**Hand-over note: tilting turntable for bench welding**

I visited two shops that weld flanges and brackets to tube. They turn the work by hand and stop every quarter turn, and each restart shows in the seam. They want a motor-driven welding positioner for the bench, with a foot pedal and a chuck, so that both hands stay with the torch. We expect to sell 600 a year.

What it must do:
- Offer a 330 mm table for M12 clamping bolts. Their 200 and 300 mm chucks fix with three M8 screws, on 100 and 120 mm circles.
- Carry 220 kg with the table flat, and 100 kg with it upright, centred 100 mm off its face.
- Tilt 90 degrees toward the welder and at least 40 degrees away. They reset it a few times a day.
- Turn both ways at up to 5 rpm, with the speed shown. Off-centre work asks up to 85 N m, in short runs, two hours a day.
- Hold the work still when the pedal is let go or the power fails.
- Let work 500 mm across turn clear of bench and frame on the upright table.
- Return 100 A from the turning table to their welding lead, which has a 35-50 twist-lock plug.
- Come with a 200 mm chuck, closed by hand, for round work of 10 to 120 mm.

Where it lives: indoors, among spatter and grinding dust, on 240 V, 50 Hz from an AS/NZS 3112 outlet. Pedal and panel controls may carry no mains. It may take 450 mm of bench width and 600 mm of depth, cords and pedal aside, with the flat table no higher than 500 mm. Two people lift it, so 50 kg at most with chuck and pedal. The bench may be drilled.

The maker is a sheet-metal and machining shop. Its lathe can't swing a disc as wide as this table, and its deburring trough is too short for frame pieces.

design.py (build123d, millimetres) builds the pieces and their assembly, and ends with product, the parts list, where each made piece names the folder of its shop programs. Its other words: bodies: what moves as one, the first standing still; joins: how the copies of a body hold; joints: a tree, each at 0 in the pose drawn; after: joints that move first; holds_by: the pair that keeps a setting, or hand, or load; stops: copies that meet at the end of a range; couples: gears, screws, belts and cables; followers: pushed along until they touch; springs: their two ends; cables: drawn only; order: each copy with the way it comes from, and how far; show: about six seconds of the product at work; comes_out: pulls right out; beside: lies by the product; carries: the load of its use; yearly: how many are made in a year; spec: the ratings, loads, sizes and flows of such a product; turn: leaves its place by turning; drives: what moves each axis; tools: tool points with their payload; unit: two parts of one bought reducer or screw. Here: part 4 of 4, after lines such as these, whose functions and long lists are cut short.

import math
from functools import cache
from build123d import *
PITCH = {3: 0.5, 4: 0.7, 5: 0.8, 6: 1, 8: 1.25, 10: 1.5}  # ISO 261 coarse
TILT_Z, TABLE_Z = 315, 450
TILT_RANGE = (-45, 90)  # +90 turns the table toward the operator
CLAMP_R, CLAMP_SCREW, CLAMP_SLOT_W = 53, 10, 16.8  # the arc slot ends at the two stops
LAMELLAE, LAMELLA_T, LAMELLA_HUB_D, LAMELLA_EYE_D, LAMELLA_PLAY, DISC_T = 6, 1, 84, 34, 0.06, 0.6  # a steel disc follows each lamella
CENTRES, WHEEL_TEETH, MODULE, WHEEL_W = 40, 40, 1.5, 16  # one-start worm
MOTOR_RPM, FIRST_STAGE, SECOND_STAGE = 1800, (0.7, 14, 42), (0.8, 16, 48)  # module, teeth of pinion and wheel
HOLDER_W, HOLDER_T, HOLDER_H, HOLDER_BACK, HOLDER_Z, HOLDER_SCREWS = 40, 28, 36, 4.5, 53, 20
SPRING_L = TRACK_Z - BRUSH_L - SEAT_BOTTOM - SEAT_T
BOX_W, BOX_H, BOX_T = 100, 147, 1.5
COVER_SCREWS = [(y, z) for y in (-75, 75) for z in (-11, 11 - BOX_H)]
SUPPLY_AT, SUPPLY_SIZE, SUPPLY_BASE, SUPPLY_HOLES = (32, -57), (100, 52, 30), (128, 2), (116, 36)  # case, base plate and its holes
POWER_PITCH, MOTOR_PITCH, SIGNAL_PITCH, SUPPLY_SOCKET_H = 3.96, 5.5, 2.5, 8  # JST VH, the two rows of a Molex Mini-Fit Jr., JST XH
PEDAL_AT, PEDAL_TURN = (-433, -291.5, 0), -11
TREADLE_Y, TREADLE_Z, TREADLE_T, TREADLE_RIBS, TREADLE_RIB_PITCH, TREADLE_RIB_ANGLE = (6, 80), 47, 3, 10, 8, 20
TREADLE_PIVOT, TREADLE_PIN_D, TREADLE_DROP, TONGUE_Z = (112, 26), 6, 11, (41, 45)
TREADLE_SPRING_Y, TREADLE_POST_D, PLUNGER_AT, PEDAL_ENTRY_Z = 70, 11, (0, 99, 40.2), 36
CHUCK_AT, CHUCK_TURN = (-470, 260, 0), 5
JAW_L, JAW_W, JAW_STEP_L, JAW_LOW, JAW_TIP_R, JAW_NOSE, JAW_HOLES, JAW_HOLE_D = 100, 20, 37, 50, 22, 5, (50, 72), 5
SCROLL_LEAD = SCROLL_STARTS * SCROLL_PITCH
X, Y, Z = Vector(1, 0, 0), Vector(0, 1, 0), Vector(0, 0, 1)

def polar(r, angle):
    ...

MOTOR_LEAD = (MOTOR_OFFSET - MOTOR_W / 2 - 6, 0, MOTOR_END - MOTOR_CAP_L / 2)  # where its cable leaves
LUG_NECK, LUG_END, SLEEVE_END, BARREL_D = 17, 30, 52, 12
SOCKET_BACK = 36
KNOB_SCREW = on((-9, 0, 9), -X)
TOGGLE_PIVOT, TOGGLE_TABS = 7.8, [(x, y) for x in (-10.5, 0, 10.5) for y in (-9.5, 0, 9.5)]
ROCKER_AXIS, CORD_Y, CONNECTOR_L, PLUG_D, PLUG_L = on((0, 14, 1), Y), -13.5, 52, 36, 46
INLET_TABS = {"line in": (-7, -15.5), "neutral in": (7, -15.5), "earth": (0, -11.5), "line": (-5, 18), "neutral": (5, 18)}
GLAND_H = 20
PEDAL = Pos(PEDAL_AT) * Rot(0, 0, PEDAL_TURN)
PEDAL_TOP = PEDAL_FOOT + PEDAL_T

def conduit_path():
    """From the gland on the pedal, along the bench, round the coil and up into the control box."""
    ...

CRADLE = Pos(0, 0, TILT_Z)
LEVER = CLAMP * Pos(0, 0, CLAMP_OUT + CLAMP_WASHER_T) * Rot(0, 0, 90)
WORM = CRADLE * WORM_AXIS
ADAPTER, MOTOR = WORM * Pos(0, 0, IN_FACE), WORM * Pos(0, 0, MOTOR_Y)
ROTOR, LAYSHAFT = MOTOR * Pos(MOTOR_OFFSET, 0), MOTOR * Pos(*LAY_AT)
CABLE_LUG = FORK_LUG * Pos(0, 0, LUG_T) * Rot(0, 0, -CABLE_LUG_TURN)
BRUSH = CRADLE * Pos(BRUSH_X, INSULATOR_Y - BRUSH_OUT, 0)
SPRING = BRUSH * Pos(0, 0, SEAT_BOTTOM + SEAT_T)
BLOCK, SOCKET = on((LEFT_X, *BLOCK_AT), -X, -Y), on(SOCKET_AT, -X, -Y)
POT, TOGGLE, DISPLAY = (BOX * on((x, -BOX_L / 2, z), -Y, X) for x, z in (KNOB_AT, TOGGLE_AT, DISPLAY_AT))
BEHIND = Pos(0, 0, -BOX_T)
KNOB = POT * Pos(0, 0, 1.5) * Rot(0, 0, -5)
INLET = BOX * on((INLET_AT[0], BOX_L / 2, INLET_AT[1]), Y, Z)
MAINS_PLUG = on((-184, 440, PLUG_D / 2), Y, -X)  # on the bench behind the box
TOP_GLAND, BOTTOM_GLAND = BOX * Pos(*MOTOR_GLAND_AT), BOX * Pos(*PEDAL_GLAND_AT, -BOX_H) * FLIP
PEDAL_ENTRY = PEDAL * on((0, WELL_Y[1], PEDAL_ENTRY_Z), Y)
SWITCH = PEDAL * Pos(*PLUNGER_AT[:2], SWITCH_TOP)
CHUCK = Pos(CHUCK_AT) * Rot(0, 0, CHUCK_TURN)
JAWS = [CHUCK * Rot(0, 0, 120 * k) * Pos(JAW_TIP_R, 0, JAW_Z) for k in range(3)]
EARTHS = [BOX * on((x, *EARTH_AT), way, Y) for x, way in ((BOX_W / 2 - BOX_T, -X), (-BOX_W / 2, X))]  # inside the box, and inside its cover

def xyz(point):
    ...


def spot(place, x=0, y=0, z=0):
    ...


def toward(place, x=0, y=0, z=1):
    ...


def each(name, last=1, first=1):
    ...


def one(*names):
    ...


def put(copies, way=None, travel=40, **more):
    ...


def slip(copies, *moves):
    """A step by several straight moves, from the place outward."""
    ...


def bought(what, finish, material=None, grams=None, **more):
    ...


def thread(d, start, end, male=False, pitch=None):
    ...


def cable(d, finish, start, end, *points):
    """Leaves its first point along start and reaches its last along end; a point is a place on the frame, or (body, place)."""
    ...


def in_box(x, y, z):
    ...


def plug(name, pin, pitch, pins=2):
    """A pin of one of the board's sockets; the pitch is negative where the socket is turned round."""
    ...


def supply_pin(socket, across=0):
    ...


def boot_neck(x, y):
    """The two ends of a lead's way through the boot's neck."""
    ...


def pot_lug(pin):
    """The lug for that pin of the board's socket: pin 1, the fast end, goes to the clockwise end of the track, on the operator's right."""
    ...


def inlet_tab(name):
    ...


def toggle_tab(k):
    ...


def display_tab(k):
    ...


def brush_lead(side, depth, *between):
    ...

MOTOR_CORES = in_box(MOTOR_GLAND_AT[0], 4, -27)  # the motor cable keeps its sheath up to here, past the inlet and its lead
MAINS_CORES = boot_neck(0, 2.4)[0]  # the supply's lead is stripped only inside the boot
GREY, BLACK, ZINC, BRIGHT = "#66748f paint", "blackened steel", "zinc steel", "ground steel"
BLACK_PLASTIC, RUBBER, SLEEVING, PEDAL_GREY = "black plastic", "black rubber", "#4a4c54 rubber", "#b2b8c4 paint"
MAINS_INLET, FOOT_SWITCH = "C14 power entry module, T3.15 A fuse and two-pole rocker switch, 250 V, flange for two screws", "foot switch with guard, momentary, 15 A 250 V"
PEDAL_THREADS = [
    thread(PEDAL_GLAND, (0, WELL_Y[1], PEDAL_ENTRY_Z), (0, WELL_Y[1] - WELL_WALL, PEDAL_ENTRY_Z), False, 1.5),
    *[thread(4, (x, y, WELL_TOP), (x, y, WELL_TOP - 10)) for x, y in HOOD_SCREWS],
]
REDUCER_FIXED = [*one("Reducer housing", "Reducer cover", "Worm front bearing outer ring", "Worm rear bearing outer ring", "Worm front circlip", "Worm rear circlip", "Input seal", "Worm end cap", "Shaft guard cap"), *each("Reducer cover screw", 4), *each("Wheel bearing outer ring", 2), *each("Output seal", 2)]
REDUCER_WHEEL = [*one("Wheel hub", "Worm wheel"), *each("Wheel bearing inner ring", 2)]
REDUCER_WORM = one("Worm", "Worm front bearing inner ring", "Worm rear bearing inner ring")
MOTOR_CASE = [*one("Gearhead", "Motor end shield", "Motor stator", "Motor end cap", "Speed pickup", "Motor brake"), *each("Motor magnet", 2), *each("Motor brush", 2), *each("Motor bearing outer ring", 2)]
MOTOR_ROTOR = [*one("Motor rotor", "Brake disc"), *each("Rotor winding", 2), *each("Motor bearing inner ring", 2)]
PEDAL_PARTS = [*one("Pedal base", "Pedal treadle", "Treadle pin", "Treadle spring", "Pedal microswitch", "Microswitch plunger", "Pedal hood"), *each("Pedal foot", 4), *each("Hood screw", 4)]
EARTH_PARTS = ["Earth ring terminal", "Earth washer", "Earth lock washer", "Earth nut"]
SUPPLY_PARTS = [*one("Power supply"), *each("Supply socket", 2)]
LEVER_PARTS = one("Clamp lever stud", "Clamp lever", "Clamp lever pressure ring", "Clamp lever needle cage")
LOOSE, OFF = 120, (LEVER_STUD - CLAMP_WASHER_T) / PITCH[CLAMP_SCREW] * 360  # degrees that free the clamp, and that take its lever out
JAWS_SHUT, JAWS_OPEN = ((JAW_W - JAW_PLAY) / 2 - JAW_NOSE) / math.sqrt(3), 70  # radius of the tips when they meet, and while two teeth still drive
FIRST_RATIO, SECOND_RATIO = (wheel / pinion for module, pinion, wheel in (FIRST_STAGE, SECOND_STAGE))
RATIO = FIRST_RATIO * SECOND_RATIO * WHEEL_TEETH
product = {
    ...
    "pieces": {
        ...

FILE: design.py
        "Pedal base": bought(FOOT_SWITCH, PEDAL_GREY, "aluminium A380", 340, threads=PEDAL_THREADS),
        "Pedal foot": bought(FOOT_SWITCH, RUBBER, "rubber", 1),
        "Pedal treadle": bought(FOOT_SWITCH, PEDAL_GREY, "aluminium A380", 90),
        "Treadle pin": bought(FOOT_SWITCH, ZINC, "steel", 19),
        "Treadle spring": bought(FOOT_SWITCH, ZINC, "spring steel", 3),
        "Pedal microswitch": bought(FOOT_SWITCH, BLACK_PLASTIC, "PBT-GF30", 6),
        "Microswitch plunger": bought(FOOT_SWITCH, "red plastic", "PA6", 0.1),
        "Pedal hood": bought(FOOT_SWITCH, "#ffb81f paint", "aluminium A380", 480),
        "Hood screw": bought(FOOT_SWITCH, ZINC, "steel", 3, threads=[thread(4, (0, 0, 0), (0, 0, -25), True)]),
    },
    "bodies": {
        "frame": [],
        "cradle": [
            *REDUCER_FIXED, *MOTOR_CASE, *each("Cheek screw", 8), *each("Clamp disc", LAMELLAE), *each("Adapter screw", 4), *each("Motor screw", 4),
            *each("Housing screw", 4), *each("Spindle bearing outer ring", 2), *each("Bracket screw", 2), *each("Brush plate washer", 2),
            *each("Brush plate screw", 2), *each("Holder screw", 2), *each("Seat screw", 2), *each("Seat nut", 2),
            *one("Left cheek", "Right cheek", "Left trunnion", "Right trunnion", "Clamp pad", "Clamp washer", "Motor adapter", "Spindle housing", "Hub seal"),
            *one("Brush bracket", "Brush plate", "Brush holder", "Spring seat", "Spring guide", "Guide screw", "Brush spring", "Fork lug", "Cable lug", "Lug sleeve"),
            *one("Terminal screw", "Terminal thin nut", "Terminal washer", "Terminal nut"),
        ],
        "table": [
            *REDUCER_WHEEL, *each("Spindle bearing inner ring", 2), *each("Bearing spacer", 2), *each("Table screw", 6),
            *one("Table", "Table hub", "Hub washer", "Centre screw, thread lock", "Collector ring", "Spindle", "Bearing shim", "Drive key", "Hub key"),
        ],
        "worm": [*REDUCER_WORM, *one("Gearmotor shaft", "Motor key")],
        "layshaft": one("Layshaft"),
        "rotor": MOTOR_ROTOR,
        "clamp lever": LEVER_PARTS,
        "brush": one("Earth brush"),
        "knob": one("Potentiometer shaft", "Speed knob", "Speed knob cap", "Knob set screw"),
        "toggle": one("Direction switch lever"),
        "treadle": one("Pedal treadle"),
        "plunger": one("Microswitch plunger"),
        "scroll": [*one("Scroll"), *each("Chuck handle", 2), *each("Handle screw", 4)],
        **{f"jaw {k}": [f"Chuck jaw-{k}"] for k in (1, 2, 3)},
    },
    "joins": [
        # MIG fillet welds, in a jig
        *[[f"Foot pad-{k}", f"Foot-{(k + 1) // 2}", "weld"] for k in (1, 2, 3, 4)],
        ["Left side plate-1", "Foot-1", "weld"],
        ["Right side plate-1", "Foot-2", "weld"],
        ["Box chassis-1", "Control box-1", "weld"],  # TIG from outside, along the top, the front and the back, and ground flush
        ["Cover rail-1", "Control box-1", "weld"],  # five spot welds
        *[[f"Pivot bush-{k}", f"Pivot boss-{k}", "press"] for k in (1, 2)],  # sold oversize for an H7 bore, and drawn as fitted
        ["Left trunnion-1", "Left cheek-1", "press"],
        ["Right trunnion-1", "Right cheek-1", "press"],
        ["Clamp pad-1", "Right cheek-1", "press"],
        *[[f"Spindle bearing outer ring-{k}", "Spindle housing-1", "press"] for k in (1, 2)],
        *[[f"Spindle bearing inner ring-{k}", "Spindle-1", "press"] for k in (1, 2)],
        ["Hub seal-1", "Spindle housing-1", "press"],  # its rubber case is sold oversize, and is drawn as fitted
        *[[nut, "Spring seat-1", "press"] for nut in each("Seat nut", 2)],
        *[[copy, "Box chassis-1", "press"] for copy in ("Cover nut-2", "Cover nut-4", *each("Board standoff", 4), *each("Supply stud", 4), "Earth stud-1")],
        *[[copy, "Cover rail-1", "press"] for copy in ("Cover nut-1", "Cover nut-3")],
        ["Earth stud-2", "Box cover-1", "press"],
        ["Inlet boot-1", "Mains inlet-1", "press"],
        ["Display clip-1", "Speed display-1", "clamp"],
        ["Cord connector-1", "Mains inlet-1", "press"],  # sprung contacts grip the pins, and a hand pulls it off
        ["Shaft guard cap-1", "Reducer cover-1", "press"],
        ["Pedal microswitch-1", "Pedal base-1", "press"],
        *[[foot, "Pedal base-1", "glue"] for foot in each("Pedal foot", 4)],
        *[["Pedal conduit-1", gland, "clamp"] for gland in each("Conduit gland", 2)],
    ],
    "joints": [
        # 100 N, 60 mm out on the lever, squeeze the pack with 5.4 kN (thread at 0.15, needle bearing at 0.01). Its 14 faces then hold 600 N m
        # at a friction of 0.15, and 400 if oil has brought it down to 0.10; the rated load asks 245, and 305 if it is held in the chuck
        {"name": "tilt", "type": "hinge", "on": "frame", "moves": "cradle", "at": xyz(CRADLE), "axis": xyz(X), "range": list(TILT_RANGE), "after": {"clamp": LOOSE}, "holds_by": [f"Clamp disc-{LAMELLAE}", "Right side plate-1"]},
        {"name": "turn", "type": "hinge", "on": "cradle", "moves": "table", "at": [0, 0, TABLE_Z], "axis": xyz(Z)},
        {"name": "worm", "type": "hinge", "on": "cradle", "moves": "worm", "at": xyz(WORM), "axis": xyz(Y)},
        {"name": "layshaft", "type": "hinge", "on": "cradle", "moves": "layshaft", "at": xyz(LAYSHAFT), "axis": xyz(Y)},
        {"name": "rotor", "type": "hinge", "on": "cradle", "moves": "rotor", "at": xyz(ROTOR), "axis": xyz(Y)},
        {"name": "clamp", "type": "screw", "on": "cradle", "moves": "clamp lever", "at": xyz(LEVER), "axis": xyz(X), "pitch": PITCH[CLAMP_SCREW], "range": [0, OFF], "comes_out": True},
        # The range is for pressing the brush down; as it wears it rises beyond this, until the plate is moved up its slots
        {"name": "brush", "type": "slide", "on": "cradle", "moves": "brush", "at": xyz(spot(BRUSH, z=HOLDER_Z)), "axis": xyz(Z), "range": [-12, 0]},
        {"name": "speed", "type": "hinge", "on": "frame", "moves": "knob", "at": xyz(POT), "axis": xyz(Y), "range": [-245, 55]},
        {"name": "direction", "type": "hinge", "on": "frame", "moves": "toggle", "at": xyz(spot(TOGGLE * BEHIND, z=TOGGLE_PIVOT)), "axis": xyz(X), "range": [-13, 13], "holds_by": one("Direction switch lever", "Direction switch")},
        {"name": "pedal", "type": "hinge", "on": "frame", "moves": "treadle", "at": xyz(spot(PEDAL, 0, *TREADLE_PIVOT)), "axis": [*polar(1, PEDAL_TURN), 0], "range": [0, TREADLE_DROP]},
        {"name": "plunger", "type": "slide", "on": "frame", "moves": "plunger", "at": xyz(SWITCH), "axis": xyz(Z), "range": [-2.2, 0]},
        # One turn of the scroll moves each jaw 30 mm. It grips 6 to 140 mm, and bores of 85 to 210 on the steps; wound out and reversed, 140 to 260
        {"name": "scroll", "type": "hinge", "on": "frame", "moves": "scroll", "at": xyz(CHUCK), "axis": xyz(Z), "range": [round((JAW_TIP_R - r) / SCROLL_LEAD * 360) for r in (JAWS_OPEN, JAWS_SHUT)]},
        *[{"name": f"jaw {k + 1}", "type": "slide", "on": "frame", "moves": f"jaw {k + 1}", "at": xyz(place), "axis": [*polar(1, CHUCK_TURN + 120 * k), 0]} for k, place in enumerate(JAWS)],
    ],
    "stops": [
        *[{"joint": "tilt", "at": end, "between": one("Clamp pad", "Right side plate")} for end in TILT_RANGE],
        *[{"joint": "pedal", "at": end, "between": one("Pedal treadle", "Pedal base")} for end in (0, TREADLE_DROP)],
    ],
    "couples": [
        {"follows": "worm", "drive": "turn", "ratio": WHEEL_TEETH, "between": one("Worm", "Worm wheel"), "unit": True},
        {"follows": "layshaft", "drive": "worm", "ratio": -SECOND_RATIO, "between": one("Layshaft", "Gearmotor shaft"), "unit": True},
        {"follows": "rotor", "drive": "layshaft", "ratio": -FIRST_RATIO, "between": one("Motor rotor", "Layshaft"), "unit": True},
        *[{"follows": f"jaw {k}", "drive": "scroll", "ratio": -SCROLL_LEAD / 360, "between": [f"Chuck jaw-{k}", "Scroll-1"]} for k in (1, 2, 3)],
    ],
    "followers": [
        {"joint": "brush", "between": one("Earth brush", "Collector ring"), "toward": 1},
        {"joint": "plunger", "between": one("Microswitch plunger", "Pedal treadle"), "toward": 1},
    ],
    "springs": [
        {"copy": "Brush spring-1", "from": ["cradle", xyz(SPRING)], "to": ["brush", xyz(spot(SPRING, z=SPRING_L))]},
        {"copy": "Treadle spring-1", "from": ["frame", xyz(spot(PEDAL, 0, TREADLE_SPRING_Y, PEDAL_TOP))], "to": ["treadle", xyz(spot(PEDAL, 0, TREADLE_SPRING_Y, TREADLE_Z - TREADLE_T))]},
    ],
    # The motor gives 0.102 N m an ampere, 34.5 at the table before the worm's loss. The worm passes 38% at rest and 47 to 54% at full speed, so the
    # board's limit falls from 6.7 to 5.3 A as the speed rises: 88 N m at rest, 100 at half speed, 85 to 98 at full speed. The roots of the wheel's
    # teeth then bear 84 MPa in shear at most, where the bronze allows 92. The rated torque is the reducer's listed one for continuous duty.
    # Off-centre work may ask 85 N m at its crest, 60 in the mean square, for short runs only (service factor 0.8, two hours a day).
    "drives": [{"joint": "turn", "by": one("Motor stator", "Motor rotor"), "rated": 55, "peak": 92, "speed": MOTOR_RPM / RATIO * 6}],
    "tools": [{"on": "Table-1", "at": [0, 0, TABLE_Z], "payload_kg": 100}],  # the upright rating; for it the feet are bolted to the bench, as the frame would tip at 4 degrees
    "carries": [{"on": ["Table-1"], "newtons": 2160}],  # 220 kg, flat
    "beside": [*one("Pedal base"), *each("Chuck mounting screw", 3)],  # the screws stand loose in the chuck until it goes on the table
    # Mains, 240 V 0.8 A: cord, C14 inlet, T3.15 A fuse and two-pole switch, all under the boot; a sheathed lead from there to the power supply.
    # Earth: inlet to a stud in the box, to one in its cover, and to the supply. Motor, display, knob, toggle and pedal carry 24 V at most.
    # 24 V 7.5 A: power supply to the board's J1 and to the display. Motor, limited to 6.7 A at rest and 5.3 A at full speed: relay K1, J2,
    # two poles of the direction switch, 1 mm2 cores of the motor cable, MOSFET Q1, and the shunt R1, which the amplifier U6 reads.
    # J1 is a JST VH (10 A) and J2 a Molex Mini-Fit Jr. (9 A), so that the leads of supply and motor can't be swapped.
    # Pedal, 24 V 0.5 A: J4, by the lead in the conduit, in series with the direction switch's third pole. It feeds K1's coil, the regulator and,
    # by two thin cores of the motor cable, the motor's brake (0.4 A). With 6.7 A for the motor the supply then gives 7.3 A at most.
    # With the pedal let go or the toggle at OFF motor and control are dead and the brake is shut, so that every start is a soft start from zero.
    # Control, 12 V 37 mA: the board's regulator. Speed knob: J3, faster clockwise. There is no fan or stop button.
    # Heat: 15 W at most, of which 11 from the supply go straight into the chassis and the side plate; the shut box warms by about 15 C.
    # Speed pickup, 12 V 10 mA, 12 pulses a turn: J5, by the screened cores of the motor cable. It closes the speed loop, and goes on to the display.
    # Welding return, 120 A: table, hub, collector ring, brush, four leads, terminal screw, 35 mm2 cable, socket. Brush gear and socket are insulated
    # from the frame; the table is not. The socket faces left, so that a straight plug stays clear of the work and of the chuck's handles.
    "cables": [
        cable(13, SLEEVING, toward(CABLE_LUG, 1, 0, 0), -X, *[("cradle", spot(CABLE_LUG, x, 0, BARREL_D / 2)) for x in (LUG_END, SLEEVE_END - 2, SLEEVE_END + 4)],
              (-87, -94, 294), (-83, -86, 242), (-68, -54, 195), (-48, -10, 167), (-45, 22, 178), (-60, 38, 201), (-77, 59, 219), (-96, 80, 231), (-116, 92, 239), (-143, 84, 244),
              (-157, 62, 256), (-152, 37, 271), (-148, 13, 285), (-162, -8, 297), spot(SOCKET, z=-SOCKET_BACK)),
        brush_lead(-1, -5, (-19, -87, 325), (-31, -86, 311), (-43, -78, 316)),
        brush_lead(-1, 4, (-20, -76, 326), (-36, -76, 314), (-46, -68, 322)),
        brush_lead(1, -5, (13, -90, 326), (-6, -90, 316), (-24, -76, 322)),
        brush_lead(1, 4, (21, -84, 325), (6, -92, 318), (-14, -82, 309), (-28, -68, 320)),
        cable(6, "#3c4048 rubber", Y, X, MOTOR_CORES, MOTOR_CORES + Y * 42, spot(TOP_GLAND, z=-8), spot(TOP_GLAND), spot(TOP_GLAND, z=GLAND_H), spot(TOP_GLAND, z=GLAND_H + 36), (-170, 92, 318), (-157, 118, 294), (-143, 138, 264),
              (-131, 158, 232), (-128, 170, 180), (-126, 196, 160), (-122, 218, 182), (-112, 214, 222), ("cradle", (-80, 214, 234)), ("cradle", (-76, 242, 284)), ("cradle", spot(MOTOR, *MOTOR_LEAD) + Vector(-22, -14, -10)), ("cradle", spot(MOTOR, *MOTOR_LEAD))),
        cable(6.5, RUBBER, Y, Y, spot(INLET, 0, CORD_Y, CONNECTOR_L), (-198, 196, 152), (-192, 240, 92), (-186, 300, 58), (-184, 356, 54), (-184, 396, 28), spot(MAINS_PLUG, z=-16), spot(MAINS_PLUG)),
        cable(6, RUBBER, toward(PEDAL_ENTRY), Z, spot(PEDAL_ENTRY, z=-14), *conduit_path()[0], spot(BOTTOM_GLAND, z=-14)),
        *[cable(2, colour, toward(PEDAL, 1, 0, 0), toward(PEDAL_ENTRY), spot(SWITCH, 15.6, 0, z), spot(PEDAL, 20, 112, 40 + z / 3), spot(PEDAL, 8, 134, 38), spot(PEDAL_ENTRY, z=-14)) for colour, z in (("brown", -4), ("blue", -11))],
        cable(2, "brown", Z, X, spot(BOTTOM_GLAND, z=-14), in_box(-20, 44, -112), in_box(-4, 6, -116), plug("pedal", 1, -SIGNAL_PITCH)),
        cable(2, "blue", Z, -Y, spot(BOTTOM_GLAND, z=-14), in_box(-24, 40, -108), in_box(-4, -14, -98), in_box(16, -28, -66), in_box(28, -52, -45), toggle_tab(7)),
        cable(2, "blue", Y, -Y, toggle_tab(6), toggle_tab(7) + Vector(4, 14, 0), toggle_tab(8)),
        cable(2, "blue", Y, X, toggle_tab(6), in_box(26, -44, -64), in_box(12, -22, -72), in_box(0, -10, -104), plug("pedal", 2, -SIGNAL_PITCH)),
        *[cable(2, colour, -Y, Y, inlet_tab(name + " in"), spot(INLET, INLET_TABS[name + " in"][0], -4, -46), spot(INLET, INLET_TABS[name][0], 10, -44), spot(INLET, INLET_TABS[name][0], 10, -24)) for colour, name in (("brown", "line"), ("blue", "neutral"))],
        *[cable(2, colour, -Y, -Y, inlet_tab(name), MAINS_CORES) for colour, name in (("brown", "line"), ("blue", "neutral"), ("green", "earth"))],
        cable(6.5, RUBBER, -Y, X, *boot_neck(0, 2.4), in_box(-9, 23, SUPPLY_AT[1]), supply_pin("mains")),
        cable(2.4, "green", -Y, -Y, inlet_tab("earth"), *boot_neck(1.3, -3), in_box(-21, 10, -50), in_box(-4, -26, -54), in_box(34, -28, -57), spot(EARTHS[0], 17, 0, 2.2)),
        cable(2.4, "green", -Y, -Y, inlet_tab("earth"), *boot_neck(-1.3, -3), in_box(-36, 20, -70), in_box(-40, 16, -116), in_box(-40, -10, -116), in_box(-42, -16, -70), spot(EARTHS[1], 17, 0, 2.2)),
        *[cable(2.4, colour, -X, X, supply_pin("output", (3 - 2 * pin) * POWER_PITCH / 2), in_box(4 * pin - 10, -4 - 3 * pin, -76), plug("supply", pin, POWER_PITCH)) for colour, pin in (("red", 1), ("black", 2))],
        *[cable(2, colour, -X, -Y, supply_pin("output", (3 - 2 * pin) * POWER_PITCH * 1.5), in_box(-8 - 2 * pin, -2, -84), display_tab(pin - 1)) for colour, pin in (("red", 1), ("black", 2))],
        *[cable(2.4, colour, -X, -Y, plug("motor", pin, -MOTOR_PITCH), in_box(2 - 3 * pin, 8, -88), in_box(3 * pin - 10, -22, -46), toggle_tab(tab)) for colour, pin, tab in (("red", 1, 1), ("black", 2, 4))],
        *[cable(2.4, colour, Y, Y, toggle_tab(tab), in_box(2 * tab - 4, -32, -30), MOTOR_CORES) for colour, tab in (("red", 2), ("black", 5))],
        cable(1.2, "orange", Y, Y, toggle_tab(8), in_box(12, -32, -30), MOTOR_CORES),  # to the motor's brake, and back
        cable(1.2, "black", -X, Y, supply_pin("output", -POWER_PITCH * 1.5), in_box(0, -18, -46), MOTOR_CORES),
        *[cable(2.4, colour, Y, -Y, toggle_tab(a), (toggle_tab(a) + toggle_tab(b)) / 2 + Y * reach, toggle_tab(b)) for colour, a, b, reach in (("red", 2, 3, 12), ("black", 5, 0, 16))],
        *[cable(1.4, colour, -Z, X, pot_lug(pin), in_box(-10 - 5 * pin, -84, -71), in_box(-14 - 2 * pin, -24, -70), in_box(-8 - 2 * pin, 50, -100), plug("speed", pin, -SIGNAL_PITCH, 3)) for colour, pin in (("yellow", 1), ("white", 2), ("orange", 3))],
        *[cable(1.2, "grey", -Y, X, MOTOR_CORES, in_box(-14, -10 - 2 * pin, -44), in_box(-12, -2 - 2 * pin, -84), in_box(0, 56, -90 - 2 * pin), plug("pickup", pin, -SIGNAL_PITCH, 5)) for pin in (1, 2, 3)],
        *[cable(1.2, "grey", -X, -Y, plug("pickup", pin, -SIGNAL_PITCH, 5), in_box(4, 58 + 2 * pin, -96 + 2 * pin), in_box(2 * pin - 12, 20, -96), display_tab(pin + 2)) for pin in (4, 5)],
    ],
    "order": [
        {"group": "left frame", "steps": [put(["Foot-1"]), put(each("Foot pad", 2), -Z), put(one("Left side plate"), Z)]},
        {"group": "right frame", "steps": [put(["Foot-2"]), put(each("Foot pad", 4, 3), -Z), put(one("Right side plate"), Z)]},
        {"group": "left boss", "steps": [put(["Pivot boss-1"]), put(["Pivot bush-1"], X, 20)]},
        {"group": "right boss", "steps": [put(["Pivot boss-2"]), put(["Pivot bush-2"], -X, 20)]},
        {"group": "right side", "steps": [put(["@right frame"]), put(["@right boss"], -X), put(each("Boss washer", 3), X), put(each("Boss screw", 3), X)]},
        {"group": "spindle", "steps": [
            put(one("Spindle")),
            put(["Spindle bearing inner ring-1", "Spindle bearing outer ring-1"], Z, 90),
            put(["Bearing spacer-1"], Z, 70), put(one("Bearing shim"), Z, 70), put(["Bearing spacer-2"], Z, 70),
            put(one("Spindle housing"), Z, 90),
            put(["Spindle bearing inner ring-2", "Spindle bearing outer ring-2"], Z, 60),
            put(one("Drive key"), X, 20), slip(one("Hub key"), X * 5, Z * 40),
            put(one("Hub seal"), Z),
        ]},
        {"group": "gearmotor", "steps": [put([*MOTOR_CASE, *MOTOR_ROTOR, *one("Layshaft", "Gearmotor shaft")]), put(one("Motor key"), X, 20)]},
        {"group": "seat", "steps": [put(one("Spring seat")), put(each("Seat nut", 2), -Y)]},
        {"group": "brush gear", "steps": [
            put(one("Brush plate")),
            put(one("Brush holder"), -Y), put(each("Holder screw", 2), Y),
            put(["@seat"], -Y), put(each("Seat screw", 2), Y),
            put(one("Spring guide"), -Y),
            put(one("Guide screw"), -Z),
            put(one("Terminal thin nut"), -Y),
            put(one("Fork lug"), -Y),
            put(one("Cable lug", "Lug sleeve"), -Y),
            put(one("Terminal screw"), -Y),
            put(one("Terminal washer"), Y),
            put(one("Terminal nut"), Y),
        ]},
        {"group": "cradle", "steps": [
            put([*REDUCER_FIXED, *REDUCER_WHEEL, *REDUCER_WORM]),
            put(one("Left cheek"), -X), put(each("Cheek screw", 4), -X), put(one("Left trunnion"), -X),
            put(one("Right cheek"), X), put(each("Cheek screw", 8, 5), X), put(one("Right trunnion", "Clamp pad"), X),
            put(one("Motor adapter"), Y), put(each("Adapter screw", 4), Y), put(["@gearmotor"], Y, 60), put(each("Motor screw", 4), Y, 140),
            put(["@spindle"], Z, 100), put(each("Housing screw", 4), Z, 70),
            put(one("Brush bracket"), -Y), put(each("Bracket screw", 2), -Y),
            put(["@brush gear"], -Y), put(each("Brush plate washer", 2), -Y), put(each("Brush plate screw", 2), -Y),
        ]},

        {"group": "table", "steps": [put(one("Table hub")), put(one("Hub washer"), Z), put(one("Centre screw, thread lock"), Z), put(one("Table"), Z), put(one("Collector ring"), -Z), put(each("Table screw", 6), -Z)]},
        {"group": "socket", "steps": [
            put(one("Socket bracket")),
            put(one("Welding socket front", "Welding socket contact"), -X, 50), put(one("Welding socket back"), X, 60), put(one("Welding socket nut"), X, 60),
            put(one("Socket insulator"), X), put(each("Socket bracket screw", 2), X),
            put(each("Socket bracket washer", 2), -X, 20), put(each("Socket bracket nut", 2), -X, 20),
        ]},
        {"group": "box", "steps": [
            put(one("Control box")), put(one("Cover rail"), -Z, 150), put(one("Box chassis"), -Z, 150),
            put([*each("Board standoff", 4), *each("Supply stud", 4), "Earth stud-1"], X, 20),
            *[slip([f"Cover nut-{k + 1}"], X * 5, Z * (-BOX_H / 2 - z) / 3, X * -40) for k, (y, z) in enumerate(COVER_SCREWS)],
        ]},
        {"group": "cover", "steps": [put(one("Box cover")), put(["Earth stud-2"], -X, 20), *[put([f"{name}-2"], X, 20) for name in EARTH_PARTS]]},
        {"group": "pedal", "steps": [put(PEDAL_PARTS), put(["Conduit gland-2"], toward(PEDAL_ENTRY))]},
        {"group": "scroll", "steps": [put(one("Scroll")), put(each("Chuck handle", 2), -Z), put(each("Handle screw", 4), -Z)]},
        {"group": "chuck", "steps": [
            put(one("Chuck body")),
            *[put([f"Chuck jaw-{k + 1}"], toward(place, 1, 0, 0), 100) for k, place in enumerate(JAWS)],
            put(["@scroll"], -Z), put(one("Chuck base"), -Z), put(each("Chuck base screw", 3), -Z),
        ]},
        put(["@left frame"]),
        put(["@left boss"], X), put(one("Pivot cap"), -X), put(each("Cap screw", 3), -X),
        put(each("Tie rod", 3), X), put(each("Tie rod washer", 2), -X), put(each("Tie rod screw", 3), -X),
        put(["@cradle"], X, 60),
        *[put([f"{name}-{k + 1}"], X) for k in range(LAMELLAE) for name in ("Clamp lamella", "Clamp disc")],  # degreased
        put(["@right side"], X, 60), put(each("Tie rod washer", 5, 3), X), put(each("Tie rod screw", 6, 4), X),
        put(one("Clamp washer"), X), put(LEVER_PARTS, X, 60),
        put(one("Brush spring"), Z, 120), put(one("Earth brush"), Z, 80),
        put(["@table"], Z, 60),
        put(one("Insulator rest screw"), -X), put(["@socket"], -X), put(each("Insulator screw", 2), -X),
        put(["@box"], -X), put(each("Box screw", 4), -X, 110),
        *[put(one(name), -X, 110) for name in EARTH_PARTS],
        put(SUPPLY_PARTS, -X, 110), put(each("Supply lock washer", 4), -X, 110), put(each("Supply nut", 4), -X, 110),  # on heat paste
        put(one("Motor cable gland"), Z), slip(one("Motor gland nut"), Z * -20, Y * -25, X * -70),
        put(["Conduit gland-1"], -Z), slip(one("Conduit gland nut"), Z * 22, X * -60),
        put(one("Mains inlet", "Mains switch rocker"), Y, 50), put(each("Inlet screw", 2), Y), *[slip([nut], Y * -45, X * -70) for nut in each("Inlet nut", 2)],
        slip(one("Direction switch", "Direction switch lever"), Y * 50, X * -100), put(one("Direction legend plate"), -Y), put(one("Switch boot"), -Y),
        slip(one("Speed potentiometer", "Potentiometer shaft"), Y * 35, X * -60), put(one("Speed legend plate"), -Y), put(one("Potentiometer nut"), -Y), put(one("Speed knob", "Speed knob cap"), -Y),
        put(one("Knob set screw"), toward(KNOB * KNOB_SCREW), 15),
        put(one("Speed display", "Display window", "Display digits", "Display keypad"), -Y, 90), slip(one("Display clip"), Y * 72, X * -90),
        put(one("Control board"), -X, 110), put(each("Board screw", 4), -X, 110),
        slip(one("Inlet boot"), Y * -36, X * -70),
        put(["@pedal"], Z), put(one("Pedal conduit"), in_place="threaded"),  # bent by hand and pushed into both glands
        put(["@cover"], -X), put(each("Cover screw", 4), -X),
        put(one("Transit large washer"), Z, 10), put(one("Transit washer"), Z, 10), put(one("Transit bolt"), Z, 14), put(one("Transit nut"), -Z, 10),
        put(one("Cord connector"), Y), put(one("Mains plug"), Z),
        put(["@chuck"], Z, 80), put(each("Chuck mounting screw", 3), Z),
    ],
    "show": [
        {"move": {"direction": -13, "speed": 40, "pedal": TREADLE_DROP}, "seconds": 0.4},
        {"move": {"turn": 45}, "seconds": 1.5, "steady": True},
        {"move": {"pedal": 0, "clamp": LOOSE}, "seconds": 0.4},
        {"move": {"tilt": 80}, "seconds": 1.4},
        {"move": {"clamp": 0, "pedal": TREADLE_DROP}, "seconds": 0.4},
        {"move": {"turn": 120}, "seconds": 2.5, "steady": True},
        {"move": {"pedal": 0}, "seconds": 0.3},
    ],
    "spec": {
        "grams": 40600,
        "volts": 240,
        "watts": 180,
        "loads": [{"joint": "turn", "newton_metres": 85}, {"joint": "tilt", "newton_metres": 245}],  # tilt: 100 kg, 100 mm off the upright table
    },
}
